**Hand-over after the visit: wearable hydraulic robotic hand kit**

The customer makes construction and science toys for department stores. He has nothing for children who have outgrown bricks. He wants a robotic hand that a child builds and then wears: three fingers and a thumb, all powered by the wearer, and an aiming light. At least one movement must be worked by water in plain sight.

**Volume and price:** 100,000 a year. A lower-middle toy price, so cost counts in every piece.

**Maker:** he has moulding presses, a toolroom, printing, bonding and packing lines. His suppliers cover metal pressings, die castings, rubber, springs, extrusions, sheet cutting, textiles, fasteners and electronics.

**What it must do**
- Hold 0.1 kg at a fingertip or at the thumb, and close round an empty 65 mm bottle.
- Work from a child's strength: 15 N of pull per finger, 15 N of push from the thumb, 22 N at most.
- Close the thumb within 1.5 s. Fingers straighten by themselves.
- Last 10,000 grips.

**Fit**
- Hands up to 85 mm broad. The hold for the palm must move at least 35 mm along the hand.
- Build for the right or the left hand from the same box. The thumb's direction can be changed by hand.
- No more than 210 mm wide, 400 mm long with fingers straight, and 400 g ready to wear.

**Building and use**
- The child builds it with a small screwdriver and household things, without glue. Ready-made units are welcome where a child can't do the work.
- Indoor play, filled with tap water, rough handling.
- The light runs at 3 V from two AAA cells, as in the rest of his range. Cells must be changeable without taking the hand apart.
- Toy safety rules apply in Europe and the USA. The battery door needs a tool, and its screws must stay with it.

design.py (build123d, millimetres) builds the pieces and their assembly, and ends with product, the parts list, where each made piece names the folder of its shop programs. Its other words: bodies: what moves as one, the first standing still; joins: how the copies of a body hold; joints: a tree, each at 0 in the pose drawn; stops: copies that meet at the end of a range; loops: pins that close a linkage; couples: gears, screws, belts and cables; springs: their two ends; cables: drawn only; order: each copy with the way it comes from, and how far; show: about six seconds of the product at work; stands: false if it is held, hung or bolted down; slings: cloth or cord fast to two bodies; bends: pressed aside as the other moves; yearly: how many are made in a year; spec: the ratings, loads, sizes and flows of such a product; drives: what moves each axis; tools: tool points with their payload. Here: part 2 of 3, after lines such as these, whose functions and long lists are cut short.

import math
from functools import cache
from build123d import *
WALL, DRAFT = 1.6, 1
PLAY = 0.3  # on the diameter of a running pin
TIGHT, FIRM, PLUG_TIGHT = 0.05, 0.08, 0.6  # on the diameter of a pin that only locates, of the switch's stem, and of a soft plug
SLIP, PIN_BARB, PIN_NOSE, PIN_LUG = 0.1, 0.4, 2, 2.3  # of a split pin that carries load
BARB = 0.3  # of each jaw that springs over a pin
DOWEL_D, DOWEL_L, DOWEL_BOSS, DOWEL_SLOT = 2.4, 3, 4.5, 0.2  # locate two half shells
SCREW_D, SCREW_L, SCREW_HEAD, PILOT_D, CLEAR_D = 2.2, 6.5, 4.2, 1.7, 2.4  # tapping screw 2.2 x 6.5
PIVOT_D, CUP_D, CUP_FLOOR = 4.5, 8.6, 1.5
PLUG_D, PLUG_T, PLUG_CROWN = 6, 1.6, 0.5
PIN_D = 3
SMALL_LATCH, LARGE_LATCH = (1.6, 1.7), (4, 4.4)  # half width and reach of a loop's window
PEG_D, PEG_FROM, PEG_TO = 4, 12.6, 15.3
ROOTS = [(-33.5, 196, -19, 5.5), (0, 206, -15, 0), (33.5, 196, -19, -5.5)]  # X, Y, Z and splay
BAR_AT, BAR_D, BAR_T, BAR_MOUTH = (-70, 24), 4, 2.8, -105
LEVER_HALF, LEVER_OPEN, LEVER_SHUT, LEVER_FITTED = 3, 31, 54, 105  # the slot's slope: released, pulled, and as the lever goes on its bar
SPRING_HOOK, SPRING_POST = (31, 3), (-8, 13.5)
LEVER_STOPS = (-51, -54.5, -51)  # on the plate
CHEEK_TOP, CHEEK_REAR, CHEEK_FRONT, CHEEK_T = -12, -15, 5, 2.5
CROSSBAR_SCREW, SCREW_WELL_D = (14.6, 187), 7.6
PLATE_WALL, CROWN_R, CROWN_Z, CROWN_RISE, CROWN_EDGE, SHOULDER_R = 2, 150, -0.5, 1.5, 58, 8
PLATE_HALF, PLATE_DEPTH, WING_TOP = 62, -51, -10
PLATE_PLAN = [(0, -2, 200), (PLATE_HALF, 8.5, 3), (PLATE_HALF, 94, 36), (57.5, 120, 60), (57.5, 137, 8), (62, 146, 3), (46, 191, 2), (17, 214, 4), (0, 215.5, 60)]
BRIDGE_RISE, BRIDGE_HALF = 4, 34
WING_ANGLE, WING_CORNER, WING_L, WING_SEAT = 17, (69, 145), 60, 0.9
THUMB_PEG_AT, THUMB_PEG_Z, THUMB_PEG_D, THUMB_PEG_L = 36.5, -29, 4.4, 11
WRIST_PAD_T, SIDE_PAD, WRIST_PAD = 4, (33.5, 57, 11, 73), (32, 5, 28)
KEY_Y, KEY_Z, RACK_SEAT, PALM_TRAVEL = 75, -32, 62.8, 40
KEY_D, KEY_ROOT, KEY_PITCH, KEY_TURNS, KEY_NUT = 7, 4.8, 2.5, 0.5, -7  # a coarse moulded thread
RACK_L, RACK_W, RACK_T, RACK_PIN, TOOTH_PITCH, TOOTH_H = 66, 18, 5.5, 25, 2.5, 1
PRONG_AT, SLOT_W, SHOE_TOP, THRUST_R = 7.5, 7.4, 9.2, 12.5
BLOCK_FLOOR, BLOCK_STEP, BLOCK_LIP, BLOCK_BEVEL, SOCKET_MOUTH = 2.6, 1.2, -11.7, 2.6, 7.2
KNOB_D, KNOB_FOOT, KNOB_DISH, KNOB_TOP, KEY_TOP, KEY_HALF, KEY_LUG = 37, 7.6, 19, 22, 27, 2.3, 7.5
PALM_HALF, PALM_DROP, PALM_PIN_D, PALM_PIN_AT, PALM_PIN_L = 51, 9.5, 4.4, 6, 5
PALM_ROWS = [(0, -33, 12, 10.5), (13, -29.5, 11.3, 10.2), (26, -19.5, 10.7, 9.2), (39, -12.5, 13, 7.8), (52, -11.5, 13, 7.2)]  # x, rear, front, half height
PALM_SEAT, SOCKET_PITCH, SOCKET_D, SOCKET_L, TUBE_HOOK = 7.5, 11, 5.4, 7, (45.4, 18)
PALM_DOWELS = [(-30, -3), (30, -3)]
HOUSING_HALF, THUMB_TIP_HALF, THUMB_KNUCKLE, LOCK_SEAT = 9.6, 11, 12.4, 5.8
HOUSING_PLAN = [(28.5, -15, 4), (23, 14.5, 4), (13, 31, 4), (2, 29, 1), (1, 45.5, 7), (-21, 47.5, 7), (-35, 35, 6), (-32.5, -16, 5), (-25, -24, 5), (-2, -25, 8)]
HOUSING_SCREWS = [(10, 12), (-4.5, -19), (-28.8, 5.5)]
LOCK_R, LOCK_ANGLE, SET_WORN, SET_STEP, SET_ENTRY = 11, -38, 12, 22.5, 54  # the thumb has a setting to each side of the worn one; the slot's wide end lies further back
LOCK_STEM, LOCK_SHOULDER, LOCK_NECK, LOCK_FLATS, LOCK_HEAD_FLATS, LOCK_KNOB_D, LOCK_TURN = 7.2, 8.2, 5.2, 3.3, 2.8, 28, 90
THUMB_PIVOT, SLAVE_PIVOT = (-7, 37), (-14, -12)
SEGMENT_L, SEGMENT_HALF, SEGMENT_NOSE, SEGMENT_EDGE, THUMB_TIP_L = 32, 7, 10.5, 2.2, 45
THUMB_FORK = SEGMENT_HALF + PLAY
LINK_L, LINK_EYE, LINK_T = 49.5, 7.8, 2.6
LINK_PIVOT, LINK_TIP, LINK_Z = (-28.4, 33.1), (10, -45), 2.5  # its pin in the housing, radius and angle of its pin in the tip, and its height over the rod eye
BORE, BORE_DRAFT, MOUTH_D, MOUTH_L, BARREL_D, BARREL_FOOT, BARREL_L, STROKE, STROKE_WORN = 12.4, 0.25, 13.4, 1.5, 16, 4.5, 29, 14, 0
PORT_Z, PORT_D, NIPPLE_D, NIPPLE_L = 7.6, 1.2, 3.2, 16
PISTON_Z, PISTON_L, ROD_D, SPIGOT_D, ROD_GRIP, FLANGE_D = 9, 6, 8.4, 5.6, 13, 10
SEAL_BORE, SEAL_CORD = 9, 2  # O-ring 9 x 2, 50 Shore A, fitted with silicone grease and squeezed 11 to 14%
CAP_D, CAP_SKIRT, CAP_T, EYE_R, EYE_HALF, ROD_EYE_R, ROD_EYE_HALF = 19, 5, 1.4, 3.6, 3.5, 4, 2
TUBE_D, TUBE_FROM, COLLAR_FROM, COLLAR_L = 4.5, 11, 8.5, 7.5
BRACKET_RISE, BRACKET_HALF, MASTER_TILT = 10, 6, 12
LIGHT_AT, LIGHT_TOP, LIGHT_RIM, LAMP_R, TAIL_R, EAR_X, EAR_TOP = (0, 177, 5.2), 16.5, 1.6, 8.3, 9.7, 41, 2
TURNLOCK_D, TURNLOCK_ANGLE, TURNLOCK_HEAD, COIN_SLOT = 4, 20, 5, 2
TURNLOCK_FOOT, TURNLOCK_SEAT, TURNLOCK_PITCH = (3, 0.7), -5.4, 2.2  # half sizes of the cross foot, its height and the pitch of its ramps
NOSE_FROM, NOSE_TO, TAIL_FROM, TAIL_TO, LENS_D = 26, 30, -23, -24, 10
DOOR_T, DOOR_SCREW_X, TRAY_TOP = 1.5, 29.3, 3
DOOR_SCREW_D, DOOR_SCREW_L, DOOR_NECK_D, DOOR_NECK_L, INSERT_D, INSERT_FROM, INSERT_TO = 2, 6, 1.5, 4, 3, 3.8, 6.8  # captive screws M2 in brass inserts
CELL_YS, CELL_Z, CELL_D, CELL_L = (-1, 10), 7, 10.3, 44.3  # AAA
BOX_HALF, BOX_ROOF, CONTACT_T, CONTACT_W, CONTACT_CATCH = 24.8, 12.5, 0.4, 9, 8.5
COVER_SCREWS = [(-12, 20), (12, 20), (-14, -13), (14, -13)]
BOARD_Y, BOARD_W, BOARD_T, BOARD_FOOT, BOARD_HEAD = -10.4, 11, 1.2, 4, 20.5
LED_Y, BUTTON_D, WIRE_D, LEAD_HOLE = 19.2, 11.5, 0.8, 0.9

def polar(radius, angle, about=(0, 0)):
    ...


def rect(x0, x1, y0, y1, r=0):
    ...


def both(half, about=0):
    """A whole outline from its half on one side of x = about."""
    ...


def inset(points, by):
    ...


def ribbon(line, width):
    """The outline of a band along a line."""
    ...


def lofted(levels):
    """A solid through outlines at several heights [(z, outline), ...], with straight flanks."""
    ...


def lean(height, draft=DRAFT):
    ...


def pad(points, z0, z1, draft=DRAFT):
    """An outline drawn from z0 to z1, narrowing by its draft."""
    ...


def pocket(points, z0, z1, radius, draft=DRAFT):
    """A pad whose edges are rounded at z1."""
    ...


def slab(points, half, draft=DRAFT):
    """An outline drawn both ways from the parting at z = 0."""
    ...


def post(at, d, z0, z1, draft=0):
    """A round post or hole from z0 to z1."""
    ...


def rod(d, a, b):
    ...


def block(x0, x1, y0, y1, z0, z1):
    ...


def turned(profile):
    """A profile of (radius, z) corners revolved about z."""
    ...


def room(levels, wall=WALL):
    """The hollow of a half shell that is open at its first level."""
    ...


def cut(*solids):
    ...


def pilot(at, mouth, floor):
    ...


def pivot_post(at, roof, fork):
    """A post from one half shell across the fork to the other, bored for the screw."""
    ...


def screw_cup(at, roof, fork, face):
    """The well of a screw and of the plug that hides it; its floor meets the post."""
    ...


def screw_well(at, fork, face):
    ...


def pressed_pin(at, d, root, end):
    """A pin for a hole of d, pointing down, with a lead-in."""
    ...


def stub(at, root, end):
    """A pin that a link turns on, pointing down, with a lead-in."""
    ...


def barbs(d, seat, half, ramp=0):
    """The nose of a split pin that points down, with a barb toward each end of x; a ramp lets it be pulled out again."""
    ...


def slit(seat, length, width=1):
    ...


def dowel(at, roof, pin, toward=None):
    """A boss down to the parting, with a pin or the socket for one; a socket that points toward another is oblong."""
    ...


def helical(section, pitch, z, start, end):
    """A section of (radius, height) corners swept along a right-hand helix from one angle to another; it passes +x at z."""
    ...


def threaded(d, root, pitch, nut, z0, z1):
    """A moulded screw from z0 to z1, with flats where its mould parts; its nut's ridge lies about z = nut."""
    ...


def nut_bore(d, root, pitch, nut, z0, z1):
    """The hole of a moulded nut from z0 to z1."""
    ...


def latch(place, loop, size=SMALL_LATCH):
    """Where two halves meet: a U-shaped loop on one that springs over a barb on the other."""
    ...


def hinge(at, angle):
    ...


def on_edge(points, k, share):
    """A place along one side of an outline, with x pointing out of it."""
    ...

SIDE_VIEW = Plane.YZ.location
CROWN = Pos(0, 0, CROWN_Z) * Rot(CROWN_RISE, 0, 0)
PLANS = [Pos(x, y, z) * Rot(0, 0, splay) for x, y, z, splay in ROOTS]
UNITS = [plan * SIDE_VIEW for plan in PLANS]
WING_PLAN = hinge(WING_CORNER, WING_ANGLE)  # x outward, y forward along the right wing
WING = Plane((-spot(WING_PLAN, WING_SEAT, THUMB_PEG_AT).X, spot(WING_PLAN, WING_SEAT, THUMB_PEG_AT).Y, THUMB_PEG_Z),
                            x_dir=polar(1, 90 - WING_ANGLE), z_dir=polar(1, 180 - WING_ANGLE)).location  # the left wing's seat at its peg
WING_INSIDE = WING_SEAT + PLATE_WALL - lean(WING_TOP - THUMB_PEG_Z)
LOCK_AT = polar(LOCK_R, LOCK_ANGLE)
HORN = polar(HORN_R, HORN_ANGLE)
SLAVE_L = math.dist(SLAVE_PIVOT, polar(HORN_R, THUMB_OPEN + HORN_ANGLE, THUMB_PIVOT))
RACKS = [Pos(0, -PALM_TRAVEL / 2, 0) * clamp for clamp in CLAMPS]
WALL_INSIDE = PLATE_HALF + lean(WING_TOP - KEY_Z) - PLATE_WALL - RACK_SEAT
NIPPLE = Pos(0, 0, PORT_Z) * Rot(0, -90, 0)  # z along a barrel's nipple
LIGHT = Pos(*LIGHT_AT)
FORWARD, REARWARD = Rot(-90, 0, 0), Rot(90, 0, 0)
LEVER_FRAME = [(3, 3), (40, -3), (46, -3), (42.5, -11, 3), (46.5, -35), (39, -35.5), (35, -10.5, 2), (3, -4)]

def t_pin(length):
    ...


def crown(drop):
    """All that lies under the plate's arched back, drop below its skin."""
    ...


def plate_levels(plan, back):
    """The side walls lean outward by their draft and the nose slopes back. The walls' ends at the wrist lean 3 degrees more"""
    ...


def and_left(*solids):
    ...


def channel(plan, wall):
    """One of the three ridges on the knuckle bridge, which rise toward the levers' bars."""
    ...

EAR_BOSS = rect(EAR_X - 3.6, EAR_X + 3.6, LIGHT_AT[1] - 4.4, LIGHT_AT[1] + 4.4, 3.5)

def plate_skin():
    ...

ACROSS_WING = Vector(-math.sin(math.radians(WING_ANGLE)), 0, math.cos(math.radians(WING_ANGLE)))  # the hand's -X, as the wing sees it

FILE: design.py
def lock_slot():
    """Round the wing's peg: three seats for the neck of the thumb's knob, then a detent, then its wide end. It widens outward for its slide."""
    first, last, entry = (LOCK_ANGLE + SET_WORN + turn for turn in (-SET_STEP, SET_STEP, SET_ENTRY))
    with BuildSketch(Plane.XY.offset(-WING_INSIDE - 0.3)) as keyhole:
        SlotArc(Edge.make_circle(LOCK_R, start_angle=first, end_angle=last), LOCK_FLATS + PLAY)
        SlotArc(Edge.make_circle(LOCK_R, start_angle=last, end_angle=entry), LOCK_FLATS - BARB)
        with PolarLocations(LOCK_R, 3, first, 3 * SET_STEP):
            Circle(LOCK_NECK / 2 + 0.1)
        with Locations(polar(LOCK_R, entry)):
            Circle((LOCK_STEM + PLAY) / 2)
    face = keyhole.sketch.face()
    return [WING * Solid.extrude(face, (0, 0, 4)), WING * Pos(0, 0.02, -0.1) * Solid.extrude(face, ACROSS_WING * 4.5)]


def under_peg(reach=1):
    """A shallow groove from the wing's peg down to its edge, which lets the mould's core reach the peg."""
    return WING * Rot(0.6, 0, 0).inverse() * pad(both([(THUMB_PEG_D / 2, 0), (THUMB_PEG_D / 2 + 1.3, 24)]), -0.3, reach, 0)


def clamp_slots():
    """The slot of the palm bar's key and the holes of the rack's pins, in the right wall."""
    half, r = PALM_TRAVEL / 2 + PRONG_AT + 1.6, DOWEL_D / 2
    tight, oblong, *free = RACK_PINS
    holes = [post(tight, DOWEL_D, -3, 1), Pos(*oblong) * pad(rect(-r - 0.3, r + 0.3, -r, r, r - 0.1), -3, 1, 0), *(post(at, DOWEL_D + 0.5, -3, 1) for at in free)]
    return [RACKS[1] * hole for hole in (pad(rect(-half, half, -SLOT_W / 2, SLOT_W / 2, 0.8), -3, 1, 0), *holes)]


RACK_PINS = [(i * RACK_PIN, j * 7) for j in (1, -1) for i in (1, -1)]
HAND_WINDOW = both([(0, 24.5, 60), (32.5, 33.5, 1.5), (BRIDGE_HALF + 0.5, 98, 2), (19.5, 96, 6), (7, 105, 6)])
LEVER_WINDOW = both([(7, 131, 20), (20, 127.5, 3), (35.5, 121.5, 2), (35.5, 143, 2), (0, 152, 40)])
PANEL_LINE = [(0, 168.5), (27, 166.5, 20), (49, 162.5, 3), (55.5, 147, 3), (51, 136, 6), (52, 112, 40), (57, 84)]
WINDOW_RIB = [(4, 151.6), (36.3, 143.7, 2.5), (36.3, 122)]
CROSS_RIB = [(0, 173.2), (30, 171.4, 60), (57.5, 167.5)]
HAND_BAND = both([(37.5, -8), (41.5, 88, 20), (BRIDGE_HALF - 2, 100)])
NOSE_WINDOWS = [rect(-6.7, 6.7, 206.6, 208.6, 0.5), rect(-9.3, 9.3, 169.5, 171.7, 0.5)]
NOSE_SIDE_WINDOWS = [rect(7, 10.4, 181, 189, 0.5), [(26, 168), (37, 166.4), (37, 168.6), (26, 170.2)]]
PANEL_STUDS = [(13.5, 165.8), (46.5, 160.5), (48.8, 135), (50.3, 108), (54, 88)]


def nose_windows():
    return [*(pad(outline, -4, 8, 0) for outline in NOSE_WINDOWS), *and_left(*(pad(outline, -4, 8, 0) for outline in NOSE_SIDE_WINDOWS))]


def plate_rooms():
    inside = [(x, y - 20 * (y < 20), r) for x, y, r in inset(both(PLATE_PLAN), PLATE_WALL)]
    wing = rect(-14, -PLATE_WALL, PLATE_WALL, WING_L + 5)
    return [lofted(plate_levels(inside, 4.5)) & crown(PLATE_WALL), pad(rect(PLATE_WALL - BRIDGE_HALF, BRIDGE_HALF - PLATE_WALL, 90, 134), -8, 12, 3) & crown(PLATE_WALL - BRIDGE_RISE),
            *(channel(plan, PLATE_WALL) for plan in PLANS),
            *and_left(WING_PLAN * lofted([(PLATE_DEPTH, inset(wing, -lean(WING_TOP - PLATE_DEPTH))), (WING_TOP - PLATE_WALL, inset(wing, -lean(PLATE_WALL)))]))]


def plate_edges():
    """What shapes the lower edges of the waist, the wings and the nose."""
    return [SIDE_VIEW * slab([(88.5, -55), (90, -30, 20), (99, -13.5, 12), (141, -13, 2), (143, -55)], 80, 0),
            SIDE_VIEW * slab([(142, -55), (142, -43), (174, -43, 20), (200, -37, 3), (202, -17, 6), (198, -8), (230, -8), (230, -55)], 80, 0) - block(-46, 46, 190, 240, -10.5, 0),
            pad([(-49, 186), (49, 186), (43, 230), (-43, 230)], -60, -10.5),
            *(plan * REARWARD * slab(both([(13.2, -5), (12.6, 7), (5.5, 10.7)]), 18, 0) for plan in PLANS)]


BAR_CHEEK = [(-11, -3), (4, -3, 6), (9, -1.5, 0.6), (3, 2.9, 6), (-11, 2.2)]


def lever_bar(unit):
    """The bar that a lever hooks on, between two cheeks. Its flats pass the hook's jaws only with the lever swung far back."""
    bar = post((0, 0), BAR_D, -LEVER_HALF - 1, LEVER_HALF + 1) & Rot(0, 0, BAR_MOUTH - LEVER_FITTED) * block(-9, 9, -BAR_T / 2, BAR_T / 2, -9, 9)
    return [unit * Pos(*BAR_AT) * part for part in (bar, *(pad(BAR_CHEEK, side * (LEVER_HALF + 0.3), side * (LEVER_HALF + 2.6), 0) for side in (1, -1)))]


def spring_windows():
    """The mould reaches through them to the toes of the springs' posts"""
    x, y = SPRING_POST
    return [plan * pad(rect(inward - 2.4, inward + 2.4, x, x + 5, 0.4), y - 0.6, 24, -3.2) for plan, inward in zip(PLANS, (0.7, 0, -0.7))]


def crossbar_wells():
    return and_left(post(CROSSBAR_SCREW, SCREW_HEAD + 1.2, 8, CHEEK_TOP + CUP_FLOOR, DRAFT), post(CROSSBAR_SCREW, CLEAR_D, 0, CHEEK_TOP))


def root_ribs(plan, z, stop, outer):
    """A finger's spring post and lever stop, and two ribs whose tongues close its seats in the crossbar. Heels take the pull of the outer fingers' straps, and the screws' wells the middle one's."""
    within, (x, y) = crown(1) & pad(inset(both(PLATE_PLAN), 0.5), 8, -20, 0.6), SPRING_POST
    parts = [plan * pad(rect(-1.3, 1.3, x - 3.8, x + 2.4, 0.6), 20, y - 2.6, 0.6) & within,
             (plan * pad(rect(-1.1, 1.1, stop, stop + 3), 22, 8, 0.6) & within) - plan * SIDE_VIEW * hinge(BAR_AT, -LEVER_OPEN) * slab(LEVER_FRAME, LEVER_HALF, 0)]
    for side in (1, -1):
        across = side * (PEG_FROM + 0.3), side * (PEG_TO - 0.4)
        parts.append(plan * pad(rect(*across, CHEEK_REAR - (4.3 if outer else 1.4), 3), 24, CHEEK_TOP - z, 0.6) & within)
        across = side * (PEG_FROM + 0.6), side * (PEG_TO - 0.7)
        parts.append(plan * pad(rect(*across, -PEG_D / 2, PEG_D / 2), CHEEK_TOP - z + 1.7, (PEG_D + PLAY) / 2))
        if outer:
            parts.append(plan * pad(rect(*across, CHEEK_REAR - 3.9, CHEEK_REAR + 0.15), CHEEK_TOP - z + 0.5, CHEEK_TOP - z - 3))
    return parts


def thumb_peg():
    """Each wing has one: the thumb goes on either side, with its knob put in from the other face."""
    return WING * turned([(0, -1), (THUMB_PEG_D / 2, -1), (THUMB_PEG_D / 2, THUMB_PEG_L, 0.8), (0, THUMB_PEG_L)])


def keyway(at, z0, z1):
    """Lets the cross foot of a turn lock through."""
    reach, half = (size + 0.2 for size in TURNLOCK_FOOT)
    return Pos(*at) * pad(rect(-half, half, -reach, reach), z0, z1, 0.5)


def lock_boss():
    """Under the plate; the cross foot of a turn lock wedges on its two ramps."""
    ramp = helical(rect(2.35, 3.2, 0.11, 1.1), TURNLOCK_PITCH, TURNLOCK_SEAT, -65, 40)
    return pad(inset(EAR_BOSS, 0.1), -1.8, TURNLOCK_SEAT + 0.45) + [Pos(EAR_X, LIGHT_AT[1]) * Rot(0, 0, TURNLOCK_ANGLE + turn) * ramp for turn in (0, 180)]


def make_plate():
    ear, under_skin = (EAR_X, LIGHT_AT[1]), crown(1)
    with BuildPart() as plate:
        add(plate_skin())
        add(Pos(0, LIGHT_AT[1]) * (pad(inset(LIGHT_FOOT, -1.6), -12, 8, 0) - pad(inset(LIGHT_FOOT, -0.4), -12, 8, 0)) - block(-60, 60, 140, 152.5, -20, 20) - and_left(block(30, 60, 156, 191, -20, 20)) & crown(-0.8))  # rim round the light
        cut(*plate_rooms(), *and_left(under_peg()), *nose_windows())
        cut(pad(HAND_WINDOW, -9, 14), pad(LEVER_WINDOW, -9, 14), *plate_edges(), *(unit * Pos(*BAR_AT) * slab(rect(-9.5, 9, -12, 6), LEVER_HALF + 0.3, 0) for unit in UNITS))
        add([post(at, SCREW_WELL_D, 2.6, CHEEK_TOP, 0.6) for at in both([CROSSBAR_SCREW])])
        add([part for unit in UNITS for part in lever_bar(unit)] + [rib for plan, root, stop in zip(PLANS, ROOTS, LEVER_STOPS) for rib in root_ribs(plan, root[2], stop, root[0] != 0)])
        for line in (PANEL_LINE, WINDOW_RIB, CROSS_RIB):
            add(and_left((pad(ribbon(line, 1.1), -20, 8, 0) & under_skin) - crown(PLATE_WALL + 1.3)))
        add([(plan * pad(rect(side * 4.3, side * 5.4, BAR_AT[0] - 27, BAR_AT[0] - 8), 30, 10, 0) & crown(1 - BRIDGE_RISE)) - crown(PLATE_WALL + 1.3 - BRIDGE_RISE) for plan in PLANS for side in (1, -1)])  # ribs under the bridge
        for at in PANEL_STUDS:
            add(and_left((post(at, 2.4, -20, 8) & under_skin) - crown(PLATE_WALL + 1.8)))
        add(and_left(RACKS[1] * pad(rect(-RACK_L / 2, RACK_L / 2 - 2, -RACK_W / 2, RACK_W / 2, 1), -1.5, 0, 0), thumb_peg()))
        add([Pos(shift, 0) * lock_boss() for shift in (0, -2 * EAR_X)])
        cut(*spring_windows(), *crossbar_wells(), *and_left(*lock_slot(), *clamp_slots(), post(ear, TURNLOCK_D, 0, 8), post(ear, TURNLOCK_D + 0.4, -7, 2.6, 0.6), keyway(ear, -7, 8)))
    return plate.part


def arch_angle(x):
    return math.degrees(math.asin(x / (CROWN_R - PLATE_WALL)))


def arched_pad(x0, x1, y0, y1):
    """A foam pad stuck under the plate's back, from x0 to x1."""
    r = CROWN_R - PLATE_WALL
    with BuildPart() as foam:
        with BuildSketch(Plane.YZ):
            with Locations(((y0 + y1) / 2, r - WRIST_PAD_T / 2)):
                Rectangle(y1 - y0, WRIST_PAD_T)
        revolve(axis=Axis.Y, revolution_arc=arch_angle(x1) - arch_angle(x0))
    return foam.part


def pad_place(x0):
    return CROWN * Pos(0, 0, -CROWN_R) * Rot(0, arch_angle(x0), 0)


def make_side_pad():
    return arched_pad(*SIDE_PAD)


def make_wrist_pad():
    return arched_pad(-WRIST_PAD[0], *WRIST_PAD)


# ---------------------------------------------------------------- Palm bar and clamps
def teeth(half, root, way):
    """A row of teeth along x that rise from z = root; their flanks lie as the rack's do."""
    count = round(2 * half / TOOTH_PITCH)
    return [(-half + k * TOOTH_PITCH + dx, root + way * dz) for k in range(count) for dx, dz in ((0.25, 0), (1, TOOTH_H), (1.5, TOOTH_H), (2.25, 0))]


def toothed(half, root, way, y0, y1):
    return REARWARD * pad([(-half, root - way * 0.5), (-half, root), *teeth(half, root, way), (half, root), (half, root - way * 0.5)], -y0, -y1, 0)


def make_rack():
    with BuildPart() as rack:
        add(pad(rect(-RACK_L / 2, RACK_L / 2, -RACK_W / 2, RACK_W / 2, 0.8), 0, RACK_T))
        for side in (1, -1):
            add(toothed(12.5 * TOOTH_PITCH, RACK_T, 1, side * 5.7, side * 8.6))
            add(pad(rect(side * 14, side * 29, -RACK_W / 2 - 2, 1 - RACK_W / 2, 0.8), 0, 1.6))  # tab
        cut(pad(rect(3.5 - RACK_L / 2, RACK_L / 2 - 3.5, -5.4, 5.4, 0.8), RACK_T + TOOTH_H, 0))
        for at in RACK_PINS:
            add(pressed_pin(at, DOWEL_D, 0.5, -2))
    return rack.part


def make_clamp_block():
    """Lies inside the knob."""
    with BuildPart() as shoe:
        add(pad(both([(13.5, -9, 2), (13.5, 9, 2), (0, 15, 16)]), RACK_T + TOOTH_H, SHOE_TOP))
        for side in (1, -1):
            add(toothed(4 * TOOTH_PITCH, RACK_T + TOOTH_H, -1, side * 5.7, side * 8.6))
            add(pad(rect(side * (PRONG_AT - 1.6), side * (PRONG_AT + 1.6), 0.05 - SLOT_W / 2, SLOT_W / 2 - 0.05, 0.8), RACK_T + TOOTH_H, -7, 0.5))
        cut(post((0, 0), KEY_D + 0.4, 0, SHOE_TOP))
    return shoe.part


BLOCK_PLAN = [(-16.5, 8, 1.5), (-16.5, -14, 5), (0, -18, 30), (16.5, -14, 5), (16.5, 8, 1.5)]
BLOCK_BACK, BLOCK_TAB = PALM_HALF - RACK_SEAT, 11.3
KEY_THREAD = (KEY_D, KEY_ROOT, KEY_PITCH, KEY_NUT)


def wall_side(depth):
    """Beyond the drafted inside of the plate's wall, on which the slide block bears."""
    return Pos(0, 0, WALL_INSIDE) * Rot(-DRAFT, 0, 0) * block(-40, 40, -40, 40, 0, depth)


def block_steps():
    """Sunk into the face toward the palm bar: the lower lip, a stepped channel from the key's hole to the rear, and the mouths of the sockets."""
    return [pad(rect(-20, 20, -25, BLOCK_LIP), BLOCK_BACK, BLOCK_BACK + BLOCK_STEP, 15),
            pad(rect(-20, 0, -3.6, 3.6), BLOCK_BACK, BLOCK_BACK + 0.5, 30), pad(rect(-20, 0, -2.2, 2.2), BLOCK_BACK, BLOCK_BACK + BLOCK_STEP, 15),
            *(post((side * PALM_PIN_AT, -PALM_DROP), SOCKET_MOUTH + 0.6, BLOCK_BACK, BLOCK_BACK + WALL, 20) for side in (1, -1))]


def slide_block(left):
    top, floor, rim = BLOCK_PLAN[0][1], BLOCK_BACK + BLOCK_FLOOR, WALL_INSIDE + 0.5
    foot = inset(BLOCK_PLAN, lean(rim - BLOCK_BACK))
    with BuildPart() as slide:
        add(lofted([(rim, BLOCK_PLAN), (BLOCK_BACK + BLOCK_BEVEL, inset(BLOCK_PLAN, lean(rim - BLOCK_BACK - BLOCK_BEVEL))), (BLOCK_BACK, [(x, min(y, top - BLOCK_BEVEL), r) for x, y, r in foot])]))
        add(pad(rect(-11, 11, top - 1, BLOCK_TAB, 0.6), rim, WALL_INSIDE - 2))
        cut(pocket([(x, y, max(r, 1.2)) for x, y, r in inset(BLOCK_PLAN, WALL)], rim, floor, 0.8))
        add(post((0, 0), KEY_D + 3.6, floor - 0.5, rim, DRAFT))
        for side in (1, -1):
            socket = side * PALM_PIN_AT, -PALM_DROP
            add(post(socket, PALM_PIN_D + 3.4, floor - 0.5, BLOCK_BACK + PALM_PIN_L + 1, DRAFT))
            cut(post(socket, PALM_PIN_D, BLOCK_BACK, BLOCK_BACK + PALM_PIN_L - 0.5), post(socket, PALM_PIN_D + 0.5, 0, BLOCK_BACK + PALM_PIN_L - 0.5, DRAFT))
            add(pad(rect(side * (PRONG_AT - 4.5), side * (PRONG_AT + 3.2), -SLOT_W / 2 - 1.5, SLOT_W / 2 + 1.5, 1.5), floor - 0.5, rim))
            cut(pad(rect(side * (PRONG_AT - 1.7), side * (PRONG_AT + 1.7), -SLOT_W / 2, SLOT_W / 2, 0.8), rim, floor, 0.5))
        cut(*block_steps(), wall_side(5))
        if left:
            mirror(about=Plane.YZ, mode=Mode.REPLACE)
        cut(nut_bore(*KEY_THREAD, BLOCK_BACK, 0))
    return slide.part


def make_left_slide_block():
    return slide_block(True)


def make_right_slide_block():
    return slide_block(False)


def make_knob():
    r = KNOB_D / 2
    with BuildPart() as knob:
        add(turned([(r, KNOB_FOOT), (r - 0.2, KNOB_TOP - 4.5, 1), (14, KNOB_TOP, 0.8), (12.6, KNOB_TOP, 0.5), (11.2, KNOB_DISH, 0.5), (KEY_D / 2 + 0.3, KNOB_DISH), (KEY_D / 2 + 0.2, SHOE_TOP + 0.5), (KEY_D / 2 + 1.6, SHOE_TOP + 0.5),
                    (KEY_D / 2 + 1.75, KNOB_DISH - WALL, 0.5), (12.2, KNOB_DISH - WALL, 1), (13.5, KNOB_TOP - 2, 0.4), (r - 1.8, KNOB_TOP - 5.2, 0.5), (r - WALL, KNOB_FOOT)]))
        add(turned([(THRUST_R - 0.55, SHOE_TOP), (THRUST_R + 0.55, SHOE_TOP), (THRUST_R + 0.7, KNOB_DISH + 0.6), (THRUST_R - 0.7, KNOB_DISH + 0.6)]))  # its friction takes most of a hand's torque off the thread
        cut(*and_left(post((KEY_LUG, 0), DOWEL_D, KNOB_DISH - 3, KNOB_DISH + 1)))
    return knob.part


def make_key():
    head = both([(0, KEY_TOP + 1.2, 18), (12.6, KNOB_TOP + 1.5, 1.5), (10.4, KNOB_DISH)])
    with BuildPart() as key:
        add(threaded(*KEY_THREAD, BLOCK_BACK + 0.3, WALL_INSIDE))
        add(turned([(0, WALL_INSIDE), (KEY_D / 2 - 0.4, WALL_INSIDE), (KEY_D / 2, WALL_INSIDE + 0.4), (KEY_D / 2, KNOB_DISH + 0.5), (0, KNOB_DISH + 0.5)]) & block(-KEY_D, KEY_D, -KEY_HALF, KEY_HALF, WALL_INSIDE, KEY_TOP))
        add(REARWARD * slab(head, KEY_HALF, 0))
        add(and_left(pressed_pin((KEY_LUG, 0), DOWEL_D, KNOB_DISH + 1, KNOB_DISH - 2)))  # pins by which the knob turns it
    return key.part


def palm_body(wall):
    """One half of the palm bar: arches through PALM_ROWS."""
    arches = []
    for x, rear, front, high in [(-r[0], *r[1:]) for r in PALM_ROWS[:0:-1]] + PALM_ROWS:
        y0, y1, h = rear + 1.15 * wall, front - wall, high - wall
        ends = [(x, y0, 0), (x, y1, 0)]
        poles = [(x, y0 + 0.25, 0.75 * h), (x, 0.75 * y0 + 0.25 * y1, 1.15 * h), (x, 0.25 * y0 + 0.75 * y1, 1.15 * h), (x, y1 - 0.25, 0.75 * h)]
        arches.append(Wire([Edge.make_bezier(ends[0], *poles, ends[1]), Edge.make_line(ends[1], ends[0])]))
    return Solid.make_loft(arches) & pad(rect(wall - PALM_HALF, PALM_HALF - wall, -50, 30), -1, 15, 0.6)


@cache
def palm_skin():
    return palm_body(0)


def palm_recess():
    return [pad(rect(-SOCKET_PITCH - 9, SOCKET_PITCH + 9, -BRACKET_HALF - 0.6, BRACKET_HALF + 0.6, 4.5), 13, PALM_SEAT, 2),
            *(post((k * SOCKET_PITCH, 0), SOCKET_D + 0.14, PALM_SEAT + 1, 0, 0.5) for k in (-1, 0, 1))]


def palm_shell(outer):
    with BuildPart() as shell:
        add(palm_skin())
        cut(palm_body(WALL + 0.2))
        for at in PALM_DOWELS:
            dowel(at, 7.2, not outer)
        if not outer:
            r = (PALM_PIN_D + TIGHT) / 2
            pin = Rot(0, 90, 0) * turned([(0, PALM_HALF - 1), (r, PALM_HALF - 1), (r, PALM_HALF + PALM_PIN_L - 0.5), (r - 0.5, PALM_HALF + PALM_PIN_L), (0, PALM_HALF + PALM_PIN_L)]) - block(0, PALM_HALF, -5, 5, -5, 0)
            add(and_left(*(Pos(0, y) * pin for y in (PALM_PIN_AT, -PALM_PIN_AT))))
        else:
            add(pad(rect(-SOCKET_PITCH - 10.5, SOCKET_PITCH + 10.5, -BRACKET_HALF - 2.1, BRACKET_HALF + 2.1, 6), 12, PALM_SEAT - WALL, 2) & palm_body(0.8))
            add([post((k * SOCKET_PITCH, 0), SOCKET_D + 3, PALM_SEAT - 1, PALM_SEAT - SOCKET_L, DRAFT) for k in (-1, 0, 1)])
            cut(*palm_recess())
            for side in (1, -1):  # hooks for the tube
                x, y = TUBE_HOOK
                add(pad([(side * u, v, r) for u, v, r in ((33, 10.8, 0), (x + 5.3, 11.6, 0), (x + 5.4, y + 5.6, 5.2), (x - 7, y + 4.8, 2))], 0, 2.8, 0))
                cut(post((side * x, y), TUBE_D + 2, 0, 3), hinge((side * x, y), side * 35) * block(-2, 2, 0, 9, 0, 3))
            mirror(about=Plane.XY, mode=Mode.REPLACE)
    return shell.part


def make_palm_inner_shell():
    return palm_shell(False)


def make_palm_outer_shell():
    return palm_shell(True)


# ---------------------------------------------------------------- Thumb
HOUSING_LEVELS = [(0, HOUSING_PLAN), (6.5, inset(HOUSING_PLAN, 0.15)), (HOUSING_HALF, inset(HOUSING_PLAN, 2))]

HOUSING_WINDOW = [(-8.5, -7.5, 1), (-6.5, 19, 3), (-2, 24.5, 2), (6, 28.5, 0), (6, 38, 0), (-1.5, 29.3, 5), (-21, 29.3, 4), (-25.7, 17.5, 3), (-19, -7.5, 1)]
HOUSING_LATCHES = [(on_edge(HOUSING_PLAN, 0, 0.72), SMALL_LATCH), (on_edge(HOUSING_PLAN, -1, 0.3), LARGE_LATCH)]
HOUSING_PAD = on_edge(HOUSING_PLAN, 1, 0.5) * Rot(0, 0, 90) * REARWARD
HOUSING_ROOF, HOUSING_WELL, LOCK_RIM, LOCK_FLOOR = HOUSING_HALF - WALL, 4, LOCK_SEAT + 0.6, LOCK_SEAT - 3
HOUSING_PLUGS = HOUSING_HALF - PLUG_CROWN  # they lie flush: on a left hand this face bears on the wing


@cache
def housing_skin(outer):
    with BuildPart() as skin:
        add([lofted(HOUSING_LEVELS), post(THUMB_PIVOT, 14, 7, THUMB_KNUCKLE if outer else HOUSING_HALF + 0.2, 4)])
        cut(post(LOCK_AT, LOCK_KNOB_D + 1.6, HOUSING_HALF + 1, LOCK_SEAT, 3))
        if outer:
            add(pad([(19.3, 16.6, 1.5), (12, 28.6, 2), (7, 26.4, 1), (-1.2, 22.4, 2), (-3.6, 16.6, 3.5)], 8.5, HOUSING_HALF + 1.2, 15))  # raised panel
        else:
            cut(post(THUMB_PIVOT, 10.6, HOUSING_HALF + 0.5, HOUSING_HALF - 0.4, 20))
    return skin.part


def shoulder_seat():
    """Each shell has one; the knob's shoulder is tight in it, and so stays as it is turned."""
    return Pos(*LOCK_AT) * turned([(0, LOCK_FLOOR), ((LOCK_SHOULDER - FIRM) / 2, LOCK_FLOOR), ((LOCK_SHOULDER - FIRM) / 2, LOCK_SEAT - 0.4), (LOCK_SHOULDER / 2 + 0.3, LOCK_SEAT), (0, LOCK_SEAT)])


def housing_openings():
    """The ways out for the segment with its link, and for the tube."""
    return [pad([(-31.5, 52), (-31.5, 30), (-2, 25), (8.6, 28), (8, 52)], 0, THUMB_FORK, 4), Pos(-32.5, -7) * Rot(0, -90, 0) * slab(rect(-4, 4, -4.8, 4.8, 3.9), 3, 0)]


def housing_shell(outer):
    with BuildPart() as shell:
        add(housing_skin(outer))
        cut(room(HOUSING_LEVELS) - post(LOCK_AT, LOCK_KNOB_D + 4.4, HOUSING_HALF, LOCK_SEAT - WALL, 3))
        cut(*housing_openings(), pad(HOUSING_WINDOW, 0, THUMB_KNUCKLE + 1, 0.6) - post(THUMB_PIVOT, 14.4, THUMB_FORK, 15))
        add([pad(ribbon([(-4.8, 9), (-4.6, 18.4, 3), (-1.2, 23.2, 3), (6.5, 27.2), (10, 28.6)], 1.4), HOUSING_ROOF + 0.3, 0, 0.6) & lofted([(z, inset(p, 0.5)) for z, p in HOUSING_LEVELS]),
             post(LOCK_AT, LOCK_SHOULDER + 3.2, LOCK_SEAT - 0.5, 0, DRAFT), post((0, 0), THUMB_PEG_D + 3.4, LOCK_SEAT - 0.5, 0, DRAFT), post(SLAVE_PIVOT, PIN_D + 3, HOUSING_ROOF + 0.3, EYE_HALF + 0.2, DRAFT),
             post(THUMB_PIVOT, 13, HOUSING_ROOF + 0.3, THUMB_FORK)])
        for at in HOUSING_SCREWS:
            screw_cup(at, HOUSING_ROOF, HOUSING_WELL, HOUSING_PLUGS) if outer else pivot_post(at, HOUSING_ROOF, HOUSING_WELL)
        for at in ((-26, -15), (18, 12.5)):
            dowel(at, HOUSING_ROOF - 0.3, not outer)
        for place, size in HOUSING_LATCHES:
            latch(place, outer, size)
        cut(post(LOCK_AT, LOCK_STEM + PLAY, 0, LOCK_SEAT), shoulder_seat(), post((0, 0), THUMB_PEG_D + 0.35, 0, HOUSING_HALF, 0.5))
        if outer:
            add(post(LINK_PIVOT, PIN_D + 2.6, HOUSING_ROOF + 0.3, LINK_Z + LINK_T + 0.2, DRAFT))
            cut(*screw_well(THUMB_PIVOT, THUMB_FORK, THUMB_KNUCKLE), post(SLAVE_PIVOT, PIN_D + 0.05, 0, HOUSING_ROOF, 0.5), post(LINK_PIVOT, PIN_D + SLIP, 0, HOUSING_ROOF))
        else:
            pivot_post(THUMB_PIVOT, HOUSING_ROOF, THUMB_FORK)
            add([post(SLAVE_PIVOT, PIN_D, EYE_HALF + 1, -EYE_HALF - 2.5, 0.5), post(LINK_PIVOT, PIN_D + 1.2, HOUSING_ROOF + 0.3, 0.2 - LINK_Z, 0.5), stub(LINK_PIVOT, 0, 0.3 - HOUSING_ROOF)])
            mirror(about=Plane.XY, mode=Mode.REPLACE)
    return shell.part


def make_housing_outer_shell():
    return housing_shell(True)


def make_housing_inner_shell():
    return housing_shell(False)


LOCK_HEAD, LOCK_HEAD_T = -HOUSING_HALF - WING_INSIDE - lean(12), 2.4


def make_thumb_knob():
    """Its head holds the thumb on the wing, and its neck locks in a seat of the wing's slot. After a quarter turn the neck slides to the next seat, and the head passes through the middle one."""
    r, top, waist = LOCK_KNOB_D / 2, LOCK_RIM + 8.5, 0.5 - HOUSING_HALF
    with BuildPart() as knob:
        add(turned([(0, LOCK_HEAD - LOCK_HEAD_T), (LOCK_STEM / 2, LOCK_HEAD - LOCK_HEAD_T, 0.6), (LOCK_STEM / 2, LOCK_HEAD), (0, LOCK_HEAD)])
            & block(-r, r, -LOCK_HEAD_FLATS / 2, LOCK_HEAD_FLATS / 2, LOCK_HEAD - LOCK_HEAD_T, LOCK_HEAD))
        add(post((0, 0), LOCK_NECK, LOCK_HEAD, waist) & block(-r, r, -LOCK_FLATS / 2, LOCK_FLATS / 2, LOCK_HEAD, waist))
        add(turned([(0, waist), (LOCK_STEM / 2, waist, 0.4), (LOCK_STEM / 2, LOCK_FLOOR), (LOCK_SHOULDER / 2, LOCK_FLOOR), (LOCK_SHOULDER / 2, LOCK_RIM), (LOCK_SHOULDER / 2 + 0.08, top - 3.2, 0.5), (r - 1.8, top - 3.2, 0.5),
                    (r - WALL, LOCK_RIM), (r, LOCK_RIM), (r - 0.2, top, 1.2), (r - 2.6, top, 0.4), (r - 3.2, top - 1.5), (0, top - 1.5)]))
        cut(post((0, 0), 4.2, top, waist + 2, DRAFT))  # cored down to the neck
        add(REARWARD * slab(both([(0, top + 2.4, 25), (r - 2.8, top - 0.2), (r - 2.8, top - 2)]), 1.2, 0) - post((0, 0), 4.4, 0, top + 5))  # grip
    return knob.part


SEGMENT_PLAN = [(-6, -8.2, 8), (22, -6.5, 40), (SEGMENT_L + SEGMENT_NOSE, -5.6, 8.5), (SEGMENT_L + SEGMENT_NOSE, 9.2, 6.5), (SEGMENT_L + 1.5, 9.2, 2), (SEGMENT_L - 1, 10.3, 3), (4.5, 10.3, 4), (1, 8.2, 4), (-5, 8.2, 6),
                (HORN[0] - 0.3, HORN[1] + 4.6, 3.1), (HORN[0] - 4.6, HORN[1] + 0.6, 3.1)]
SEGMENT_ROOF, SEGMENT_DOWELS = SEGMENT_HALF - WALL, [(29, 7.3), (6, -4.8)]
HORN_WAY = [(-22, -2), (-4, -2), (4, 4), (4, 16), (-22, 16)]
LINK_WAY = [(0, 14), (18.2, 14), (36.6, -4.5), (36.6, -12), (23.5, -12), (0, 3.5)]


def segment_openings(outer):
    """The ways in for the rod eye, and through for the link."""
    return [pad(way, 0, SEGMENT_ROOF, 3) for way in (HORN_WAY, LINK_WAY)[:1 + outer]]


def segment_shell(outer):
    """A straight bar with a short horn. The link slides through the outer shell, on two lips of the inner one."""
    hollow = inset(SEGMENT_PLAN, WALL)
    with BuildPart() as shell:
        add(segment_skin())
        cut(pocket(hollow, 0, SEGMENT_ROOF, SEGMENT_EDGE - WALL), *segment_openings(outer))
        for x in (0, SEGMENT_L):
            cut(post((x, 0), PIVOT_D + PLAY, 0, SEGMENT_HALF))
        dowel(SEGMENT_DOWELS[0], SEGMENT_ROOF, not outer)
        dowel(SEGMENT_DOWELS[1], SEGMENT_ROOF, not outer, SEGMENT_DOWELS[0])
        if not outer:
            lip = 0.2 - LINK_Z
            add((pad(SEGMENT_PLAN, 0, lip) - pad(hollow, 0, lip, -DRAFT)) & pad([(4.2, 14), *inset(LINK_WAY, PLAY + 0.1)[1:5], (4.2, 1)], 0, lip))
            add([post(HORN, PIN_D + 2, SEGMENT_ROOF + 0.3, ROD_EYE_HALF + 0.2, DRAFT), stub(HORN, ROD_EYE_HALF + 0.5, lip)])
            mirror(about=Plane.XY, mode=Mode.REPLACE)
    return shell.part


@cache
def segment_skin():
    return pocket(SEGMENT_PLAN, 0, SEGMENT_HALF, SEGMENT_EDGE)


def make_segment_outer_shell():
    return segment_shell(True)


def make_segment_inner_shell():
    return segment_shell(False)


THUMB_TIP_RIM = [(-7.5, -7.5, 6), (4, -10.6, 8), (THUMB_TIP_L, -3.5, 2.5), (THUMB_TIP_L, 5.5, 3), (21, 15.5, 28), (5.5, 14.5, 3), (-7.5, 4, 6)]
THUMB_TIP_LEVELS = [(0, THUMB_TIP_RIM), (7, inset(THUMB_TIP_RIM, 0.15)),
                    (THUMB_TIP_HALF, [(-6.5, -6.5, 5), (4, -9.55, 7), (THUMB_TIP_L - 5, -3.3, 2), (THUMB_TIP_L - 5, 3, 2), (20, 10, 20), (6, 9.5, 3), (-6.5, 3, 5)])]
THUMB_LATCH, THUMB_TIP_SCREW = Pos(THUMB_TIP_L, 1), (35, 0.6)
THUMB_PAD = on_edge(THUMB_TIP_RIM, 1, 0.73) * Rot(0, 0, 90) * REARWARD


@cache
def thumb_tip_skin():
    with BuildPart() as skin:
        add([lofted(THUMB_TIP_LEVELS), post((0, 0), 12.6, 8, THUMB_KNUCKLE, 4)])
    return skin.part


def thumb_tip_fork():
    return pad([(-12, -14), (11.8, -14), (11.8, 0), (6.7, 9), (6.7, 18), (-12, 18)], 0, THUMB_FORK, 3)


def thumb_tip_shell(outer):
    eye, roof = polar(*LINK_TIP), THUMB_TIP_HALF - WALL
    with BuildPart() as shell:
        add(thumb_tip_skin())
        cut(room(THUMB_TIP_LEVELS), thumb_tip_fork())
        dowel((16, 3), roof, not outer)
        screw_cup(THUMB_TIP_SCREW, roof, HOUSING_WELL, THUMB_TIP_HALF) if outer else pivot_post(THUMB_TIP_SCREW, roof, HOUSING_WELL)
        latch(THUMB_LATCH, not outer)
        if outer:
            add(post(eye, PIN_D + 2.4, roof + 0.3, THUMB_FORK) & room(THUMB_TIP_LEVELS, 0.8))
            screw_cup((0, 0), roof, THUMB_FORK, THUMB_KNUCKLE)
            cut(post(eye, PIN_D, 0, THUMB_FORK + 1.7))
        else:
            add([post((0, 0), CUP_D - 1.5, roof + 0.3, THUMB_FORK), post(eye, PIN_D + 0.15, roof + 0.3, -THUMB_FORK - 1.5, 0.5)])
            pivot_post((0, 0), roof, THUMB_FORK)
            cut(post((0, 0), 10, THUMB_KNUCKLE + 0.1, THUMB_TIP_HALF - 0.4, 20))
            mirror(about=Plane.XY, mode=Mode.REPLACE)
    return shell.part


def make_thumb_tip_outer_shell():
    return thumb_tip_shell(True)


def make_thumb_tip_inner_shell():
    return thumb_tip_shell(False)


LINK_PLAN = [(0, -3.1), (10.3, -1.6, 2), (18, 4.4, 6), (25.6, 1.2, 8), (31, 0.4, 20), (LINK_L - 2, -3.4), (LINK_L - 2, 1.2), (32.5, 4.9, 10), (27, 5.4, 4), (18.5, 9.4, 9), (9, 3.7, 3), (0, 3.3)]


def make_link():
    """Crosses from the housing's back to the palm side of the tip, and so curls the tip as the segment swings; its crank passes round the root pivot."""
    with BuildPart() as link:
        add(slab(LINK_PLAN, LINK_T / 2, 0))
        for x in (0, LINK_L):
            add(post((x, 0), LINK_EYE, -LINK_T / 2, LINK_T / 2))
            cut(post((x, 0), PIN_D + PLAY, -LINK_T / 2, LINK_T / 2))
    return link.part


# ---------------------------------------------------------------- Hydraulics
def barrel_bore():
    """Its mouth opens wider than the seal, and leads it in; its floor is dished over the eye."""
    floor, mouth = BARREL_FOOT + WALL, BARREL_L - MOUTH_L
    return turned([(0, floor - 1.3), (2.2, floor - 1.3), (2.8, floor), (BORE / 2, floor), (BORE / 2 + lean(mouth - floor, BORE_DRAFT), mouth), (MOUTH_D / 2, BARREL_L), (0, BARREL_L)])


def barrel_port():
    return NIPPLE * post((0, 0), PORT_D + 0.15, NIPPLE_L, 3, 0.5)


def barrel(eye_turn):
    r = BARREL_D / 2
    with BuildPart() as cylinder:
        add(turned([(0, BARREL_FOOT - 0.3), (r, BARREL_FOOT, 0.8), (r, BARREL_L), (0, BARREL_L)]))
        add(NIPPLE * turned([(0, 6), ((TUBE_D + TIGHT) / 2, 6), ((TUBE_D + TIGHT) / 2, TUBE_FROM - 0.3), (TUBE_D / 2 - 0.3, TUBE_FROM), (NIPPLE_D / 2, TUBE_FROM),
                             (NIPPLE_D / 2, NIPPLE_L - 2), (NIPPLE_D / 2 + 0.2, NIPPLE_L - 2), (NIPPLE_D / 2, NIPPLE_L), (0, NIPPLE_L)]))
        add(Rot(0, 0, eye_turn) * REARWARD * slab(rect(-EYE_R, EYE_R, -EYE_R, BARREL_FOOT + 0.5)[2:] + rect(-EYE_R, EYE_R, -EYE_R, 0, EYE_R - 0.1)[:2], EYE_HALF))
        for turn in (0, 180):  # barbs for the cap
            add(Rot(0, 0, turn) * REARWARD * slab([(r - 0.6, BARREL_L - 3.2), (r + 0.45, BARREL_L - 3.2), (r + 0.45, BARREL_L - 2.7), (r - 0.6, BARREL_L - 0.2)], 1.5, 0))
        cut(barrel_bore(), barrel_port(), Rot(0, 0, eye_turn) * REARWARD * post((0, 0), PIN_D + PLAY, -EYE_HALF, EYE_HALF))
    return cylinder.part


def make_slave_barrel():
    return barrel(0)


def make_master_barrel():
    return barrel(90)


def cap_window():
    return block(BARREL_D / 2 - 1, CAP_D, -1.8, 1.8, BARREL_L - 3.25, BARREL_L - 0.8)


def make_cap():
    r, foot, top = BARREL_D / 2, BARREL_L - CAP_SKIRT, BARREL_L + CAP_T
    with BuildPart() as cap:
        add(turned([(r + 0.45, foot), (CAP_D / 2, foot), (CAP_D / 2 - 0.1, top, 0.6), (ROD_D / 2 + 0.15, top), (ROD_D / 2 + 0.15, BARREL_L), (r + 0.05, BARREL_L), (r + 0.1, foot + 0.6)]))
        cut(*and_left(cap_window()))
        cut(post((0, FLANGE_D / 2), 1.8, BARREL_L, top))  # vent
    return cap.part


def piston_hollow():
    return post((0, 0), 5.6, PISTON_Z, PISTON_Z + PISTON_L - 1.8, 2)


ROD_SHOULDER = BARREL_L + CAP_T
ROD_SEAT, SPIGOT_END = ROD_SHOULDER - ROD_GRIP + PIN_NOSE, SPIGOT_D - 2 * lean(ROD_GRIP, 0.55)


def rod_socket():
    floor = ROD_SHOULDER - ROD_GRIP - 0.3
    return turned([(0, floor), ((SPIGOT_END + SLIP) / 2, floor), ((SPIGOT_D + SLIP) / 2, ROD_SHOULDER - 0.4), (SPIGOT_D / 2 + 0.4, ROD_SHOULDER), (0, ROD_SHOULDER)])


def make_piston():
    """Its hollow rod takes the spigot of the rod eye or the thumb ring, whose barbs catch in two windows"""
    r, groove, seat, back = BORE / 2 - 0.12, SEAL_BORE / 2, PISTON_Z + PISTON_L / 2, PISTON_Z + PISTON_L
    with BuildPart() as piston:
        add(turned([(0, PISTON_Z), (r - 0.3, PISTON_Z), (r, PISTON_Z + 0.3), (r, seat - 1.4), (groove, seat - 1.3), (groove, seat + 1.3), (r, seat + 1.4), (r, back - 0.1), (ROD_D / 2, back), (ROD_D / 2, ROD_SHOULDER), (0, ROD_SHOULDER)]))
        cut(piston_hollow(), rod_socket(), block(-r, r, -1.4, 1.4, ROD_SEAT - PIN_NOSE, ROD_SEAT + 0.05), block(-r, r, r - 0.25, BORE, PISTON_Z, back))  # the flat takes the gate
    return piston.part


def make_seal():
    with BuildPart() as seal:
        Torus((SEAL_BORE + SEAL_CORD) / 2, SEAL_CORD / 2)
    return seal.part


def rod_end(turn):
    """A spigot that is split only beyond its loaded root."""
    with Locations(Rot(0, 0, turn)):
        add([turned([(0, ROD_SEAT), (SPIGOT_END / 2, ROD_SEAT), (SPIGOT_D / 2, ROD_SHOULDER), (0, ROD_SHOULDER)]), *barbs(SPIGOT_END, ROD_SEAT, 1.2)])
        cut(slit(ROD_SEAT, 9, 2))


def make_rod_eye():
    """Its flat head passes under the link, and its shoulders stop the piston on the cap."""
    with BuildPart() as eye:
        add(REARWARD * slab(both([(FLANGE_D / 2, ROD_SHOULDER), (FLANGE_D / 2, ROD_SHOULDER + 1), (ROD_EYE_R, ROD_SHOULDER + 2, 1), (ROD_EYE_R, SLAVE_L + ROD_EYE_R, ROD_EYE_R - 0.1)]), ROD_EYE_HALF, 0))
        rod_end(0)
        cut(REARWARD * post((0, SLAVE_L), PIN_D + PLAY, -3, 3))
    return eye.part


def make_thumb_ring():
    foot, across = ROD_SHOULDER + 1, Rot(0, 0, 90) * REARWARD
    oval = rect(-12.5, 12.5, foot, foot + 30, 12.3)
    with BuildPart() as ring:
        add(across * lofted([(-2, inset(oval, 0.8)), (-1, oval), (1, oval), (2, inset(oval, 0.8))]))
        add(across * slab(both([(4.6, foot), (9.5, foot + 6.5, 1)]), 2.2, 4))  # saddle
        add(turned([(0, ROD_SHOULDER), (FLANGE_D / 2, ROD_SHOULDER), (FLANGE_D / 2, ROD_SHOULDER + 1.6, 0.6), (0, ROD_SHOULDER + 2.4)]))  # stops the piston on the cap
        rod_end(90)
        cut(across * lofted([(-4, inset(oval, 2)), (-2, inset(oval, 2.2)), (-1, inset(oval, 3)), (1, inset(oval, 3)), (2, inset(oval, 2.2)), (4, inset(oval, 2))]))
    return ring.part


def make_collar():
    with BuildPart() as collar:
        add(turned([(TUBE_D / 2, 0), (3.9, 0), (3.9, 2), (3.6, 2.3), (3.5, COLLAR_L), (TUBE_D / 2 + 0.05, COLLAR_L), (TUBE_D / 2, TUBE_FROM - COLLAR_FROM)]))
    return collar.part


def bracket_gaps():
    """The room between the cheeks and the slit in the peg, which widen along x."""
    return [Rot(0, 90, 0) * pad(outline, start, 20, -0.5) for outline, start in ((rect(-20, -2.1, -EYE_HALF - 0.15, EYE_HALF + 0.15), -8.5), (rect(1.4, 12, -1.05, 1.05, 0.9), -4))]


def make_bracket():
    """Carries the master barrel; its split peg clips into any of the palm bar's three sockets."""
    seat, top = -SOCKET_L, BRACKET_RISE + 3.7
    with BuildPart() as bracket:
        add(REARWARD * slab([(-8, 0), (5, 0), (5, 2.4), (4.2, 2.6), (3.7, top, 3.5), (-3.5, top, 3.5), (-5.5, 2.6), (-8, 2.4)], BRACKET_HALF, 0.6))
        add(pad(rect(-8.1, 5.1, -BRACKET_HALF - 0.1, BRACKET_HALF + 0.1, 3.4), -1, top + 1, 0), mode=Mode.INTERSECT)
        add([post((0, 0), SOCKET_D - SLIP, 0.5, seat), *(Rot(0, 0, 90) * part for part in barbs(SOCKET_D - SLIP, seat, 1.3, 0.3))])
        cut(*bracket_gaps(), rod(PIN_D + SLIP, (0, -BRACKET_HALF, BRACKET_RISE), (0, BRACKET_HALF, BRACKET_RISE)))
    return bracket.part


def make_bracket_pin():
    """Its far end is heat-staked to a head"""
    end = -2 * BRACKET_HALF
    with BuildPart() as pin:
        add([t_pin(-end), turned([(0, end), (2.3, end), (2.1, end - 1, 0.7), (0, end - 1)])])
    return pin.part


# ---------------------------------------------------------------- Light
LIGHT_FOOT = both([(13, -27, 3), (31, -19, 3), (38.5, -7, 3), (37.5, 7, 3), (29.5, 20.5, 3), (16.5, 27.5, 3)])
LIGHT_CROWN = both([(11, -16, 2), (25.5, -10.5, 2), (28.5, -4, 2), (28.5, 9.5, 2), (24.4, 19.5, 2), (12, 25, 2)])
LIGHT_LEVELS = [(-9, inset(LIGHT_FOOT, -0.15)), (0, LIGHT_FOOT), (LIGHT_TOP + LIGHT_RIM, LIGHT_CROWN)]
LIGHT_PANEL = both([(40, -30), (40, -9), (24.3, -9), (24.3, 9, 2), (21.3, 16.6, 2), (9.6, 21.8), (9.6, 32)])
LIGHT_BANDS = [(-32, -3.5), (-11, -0.3), (-9.8, 0.4), (-2.2, 0.6), (-1, -0.3), (6.5, -0.6), (9.5, 0.4), (16.5, 0), (17.7, -0.7), (34, -3), (34, 5), (-32, 5)]  # y, and height over the lamp's axis
EAR_PLAN = [(30, -18, 0), (46.9, -5.5, 2), (46.9, 5.3, 2), (30, 9, 0)]


def tunnel(r, y0, y1):
    """The lamp's barrel along the cover's back."""
    with BuildPart() as arch:
        with BuildSketch(Plane.XZ.offset(-y0)):
            with BuildLine():
                ThreePointArc((-r, LIGHT_TOP), (0, LIGHT_TOP + r), (r, LIGHT_TOP))
                Polyline((r, LIGHT_TOP), (r + 0.3, 1), (-r - 0.3, 1), (-r, LIGHT_TOP))
            make_face()
        extrude(amount=y0 - y1)
    return arch.part


@cache
def cover_skin():
    r = LAMP_R + 0.6
    with BuildPart() as skin:
        add(lofted(LIGHT_LEVELS))
        cut(lofted([(LIGHT_TOP - 4, LIGHT_PANEL), (LIGHT_TOP + 2, inset(LIGHT_PANEL, -2))]) & Pos(0, 0, LIGHT_TOP) * SIDE_VIEW * slab(LIGHT_BANDS, 45, 0))  # the banded top, within a raised rim
        add(and_left(pad(rect(8.2, 12.8, -30, -25, 0.6), -9, 0.2)))  # tabs
        add(and_left(pad(EAR_PLAN, -9, EAR_TOP, 3), lofted([(EAR_TOP - 1, [(29.5, -17), (43.5, -7.2), (43.5, -5), (29.5, -5)]), (EAR_TOP + 8, [(27.5, -11.5), (31.5, -8.7), (31.5, -6), (27.5, -6)])])))  # ears with their gussets
        add([tunnel(LAMP_R, TAIL_FROM + 1, NOSE_FROM - 1), tunnel(r, 14, NOSE_FROM), tunnel(TAIL_R, TAIL_FROM, -19)])
        flare = [(0, -19), (TAIL_R - 0.1, -19), (LAMP_R - 0.2, -9), (0, -9)]
        add([Pos(0, 0, LIGHT_TOP) * FORWARD * turned(flare), pad(inset(both(flare[1:3]), -0.3), 1, LIGHT_TOP)])
        add(Pos(0, 0, LIGHT_TOP) * FORWARD * turned([(0, NOSE_FROM), (r - 0.1, NOSE_FROM), (r - 0.2, NOSE_TO - 1.8), (r - 2, NOSE_TO), (0, NOSE_TO)]))
        add(Pos(0, 0, LIGHT_TOP) * FORWARD * turned([(0, TAIL_FROM), (TAIL_R - 0.1, TAIL_FROM), (TAIL_R - 1.3, TAIL_TO), (0, TAIL_TO)]))
    return skin.part


def nose_bore():
    r = LENS_D / 2
    return Pos(0, 0, LIGHT_TOP) * FORWARD * turned([(0, NOSE_FROM - 3), (r - 1, NOSE_FROM - 3), (r - 1, NOSE_FROM), (r, NOSE_FROM), (r, NOSE_TO - 1.6), (r + 1.2, NOSE_TO), (0, NOSE_TO)])


def tail_bore():
    return rod(BUTTON_D + 0.8, (0, TAIL_TO, LIGHT_TOP), (0, TAIL_FROM + WALL + 0.5, LIGHT_TOP))


def make_light_cover():
    with BuildPart() as cover:
        add(cover_skin())
        cut(lofted([(-9, inset(LIGHT_FOOT, WALL - 0.15)), (-0.4, inset(LIGHT_FOOT, WALL + 0.1)), (LIGHT_TOP - 2.2, inset(LIGHT_CROWN, 0.8))]) - Pos(0, 15, LIGHT_TOP - WALL) * Rot(-9, 0, 0) * block(-32, 32, -1, 20, 0, 6))
        cut(*and_left(pad(inset(EAR_PLAN, WALL), -9, EAR_TOP - WALL, 3)))
        cut(tunnel(LAMP_R - WALL + 0.2, -28, 28) & pad(rect(-9, 9, TAIL_FROM + WALL - 0.4, NOSE_FROM - WALL + 0.4), 0, 30))
        cut(LIGHT.inverse() * crown(0), nose_bore(), tail_bore())
        for side in (1, -1):
            cut(post((side * EAR_X, 0), TURNLOCK_D + 0.4, -1, EAR_TOP + 1), keyway((side * EAR_X, 0), -1, EAR_TOP + 1))
        for at in COVER_SCREWS:
            add(post(at, PIVOT_D + 0.1, LIGHT_TOP - 1.8, TRAY_TOP, 0.5) & lofted([(z - 0.7, p) for z, p in LIGHT_LEVELS]))
            cut(pilot(at, TRAY_TOP, TRAY_TOP + 8))
    return cover.part


BOX_PLAN = rect(-BOX_HALF, BOX_HALF, CELL_YS[0] - 5.6, CELL_YS[1] + 5.6)
TRAY_PLAN = both([(11, -21.5, 2), (27.5, -14.5, 2), (33.5, -5, 2), (33, 7, 2), (26, 18.5, 2), (15, 24, 2)])
DOOR_SCREWS = [(-DOOR_SCREW_X, 1), (DOOR_SCREW_X, 1)]


def cell_box(wall):
    """Over the two cells; its long upper edges are bevelled."""
    y0, y1, top = BOX_PLAN[0][1] - wall, BOX_PLAN[2][1] + wall, BOX_ROOF + wall
    return pad(inset(BOX_PLAN, -wall), DOOR_T, top) & SIDE_VIEW * slab([(y0 - 1, 0), (y1 + 1, 0), (y1 + 1, top - 4), (y1 - 3, top), (y0 + 3, top), (y0 - 1, top - 4)], 40, 0)


def rect_rib(xs, y0, y1):
    return pad(rect(*xs, y0, y1), DOOR_T, BOX_ROOF + 0.3, -0.5)


def make_light_tray():
    with BuildPart() as tray:
        add(pad(TRAY_PLAN, DOOR_T, TRAY_TOP))
        add(cell_box(1.3))
        cut(cell_box(0))
        cut(*tab_notches())
        lip, middle = (CONTACT_X - 0.6, CONTACT_X - 1.8), sum(CELL_YS) / 2  # the contacts slide in behind these ribs
        ribs = [*and_left(rect_rib(lip, BOX_PLAN[0][1] - 0.5, CELL_YS[0] - 3.6), rect_rib(lip, CELL_YS[1] + 3.6, BOX_PLAN[2][1] + 0.5)),
                rect_rib(lip, middle - 1.9, middle + 1.9), rect_rib((CONTACT_X - 1, BOX_HALF + 0.5), middle - 0.7, middle + 0.7)]
        add([rib & cell_box(0.6) for rib in ribs])
        for at in COVER_SCREWS:
            cut(post(at, CLEAR_D, 0, TRAY_TOP))
        for at in DOOR_SCREWS:
            add(post(at, INSERT_D + 2.8, TRAY_TOP - 0.5, INSERT_TO, DRAFT))
            cut(post(at, CLEAR_D, 0, INSERT_TO), post(at, INSERT_D - TIGHT, INSERT_FROM, INSERT_TO))  # a screw draws its insert onto the shoulder
        for side in (1, -1):  # grooves of the board, braced on the cells' box
            add(pad(rect(side * (BOARD_W / 2 - 1), side * (BOARD_W / 2 + 2), BOARD_Y - BOARD_T - 2, BOX_PLAN[0][1] + 2), TRAY_TOP - 0.5, 11.5) - cell_box(0.6))
        cut(board_groove())
        add(pad(rect(-3.3, 3.3, LED_Y + 1, LED_Y + 2.6), TRAY_TOP - 0.5, LIGHT_TOP + 2.6, 0.6))  # stand of the LED
        cut(led_seat())
    return tray.part
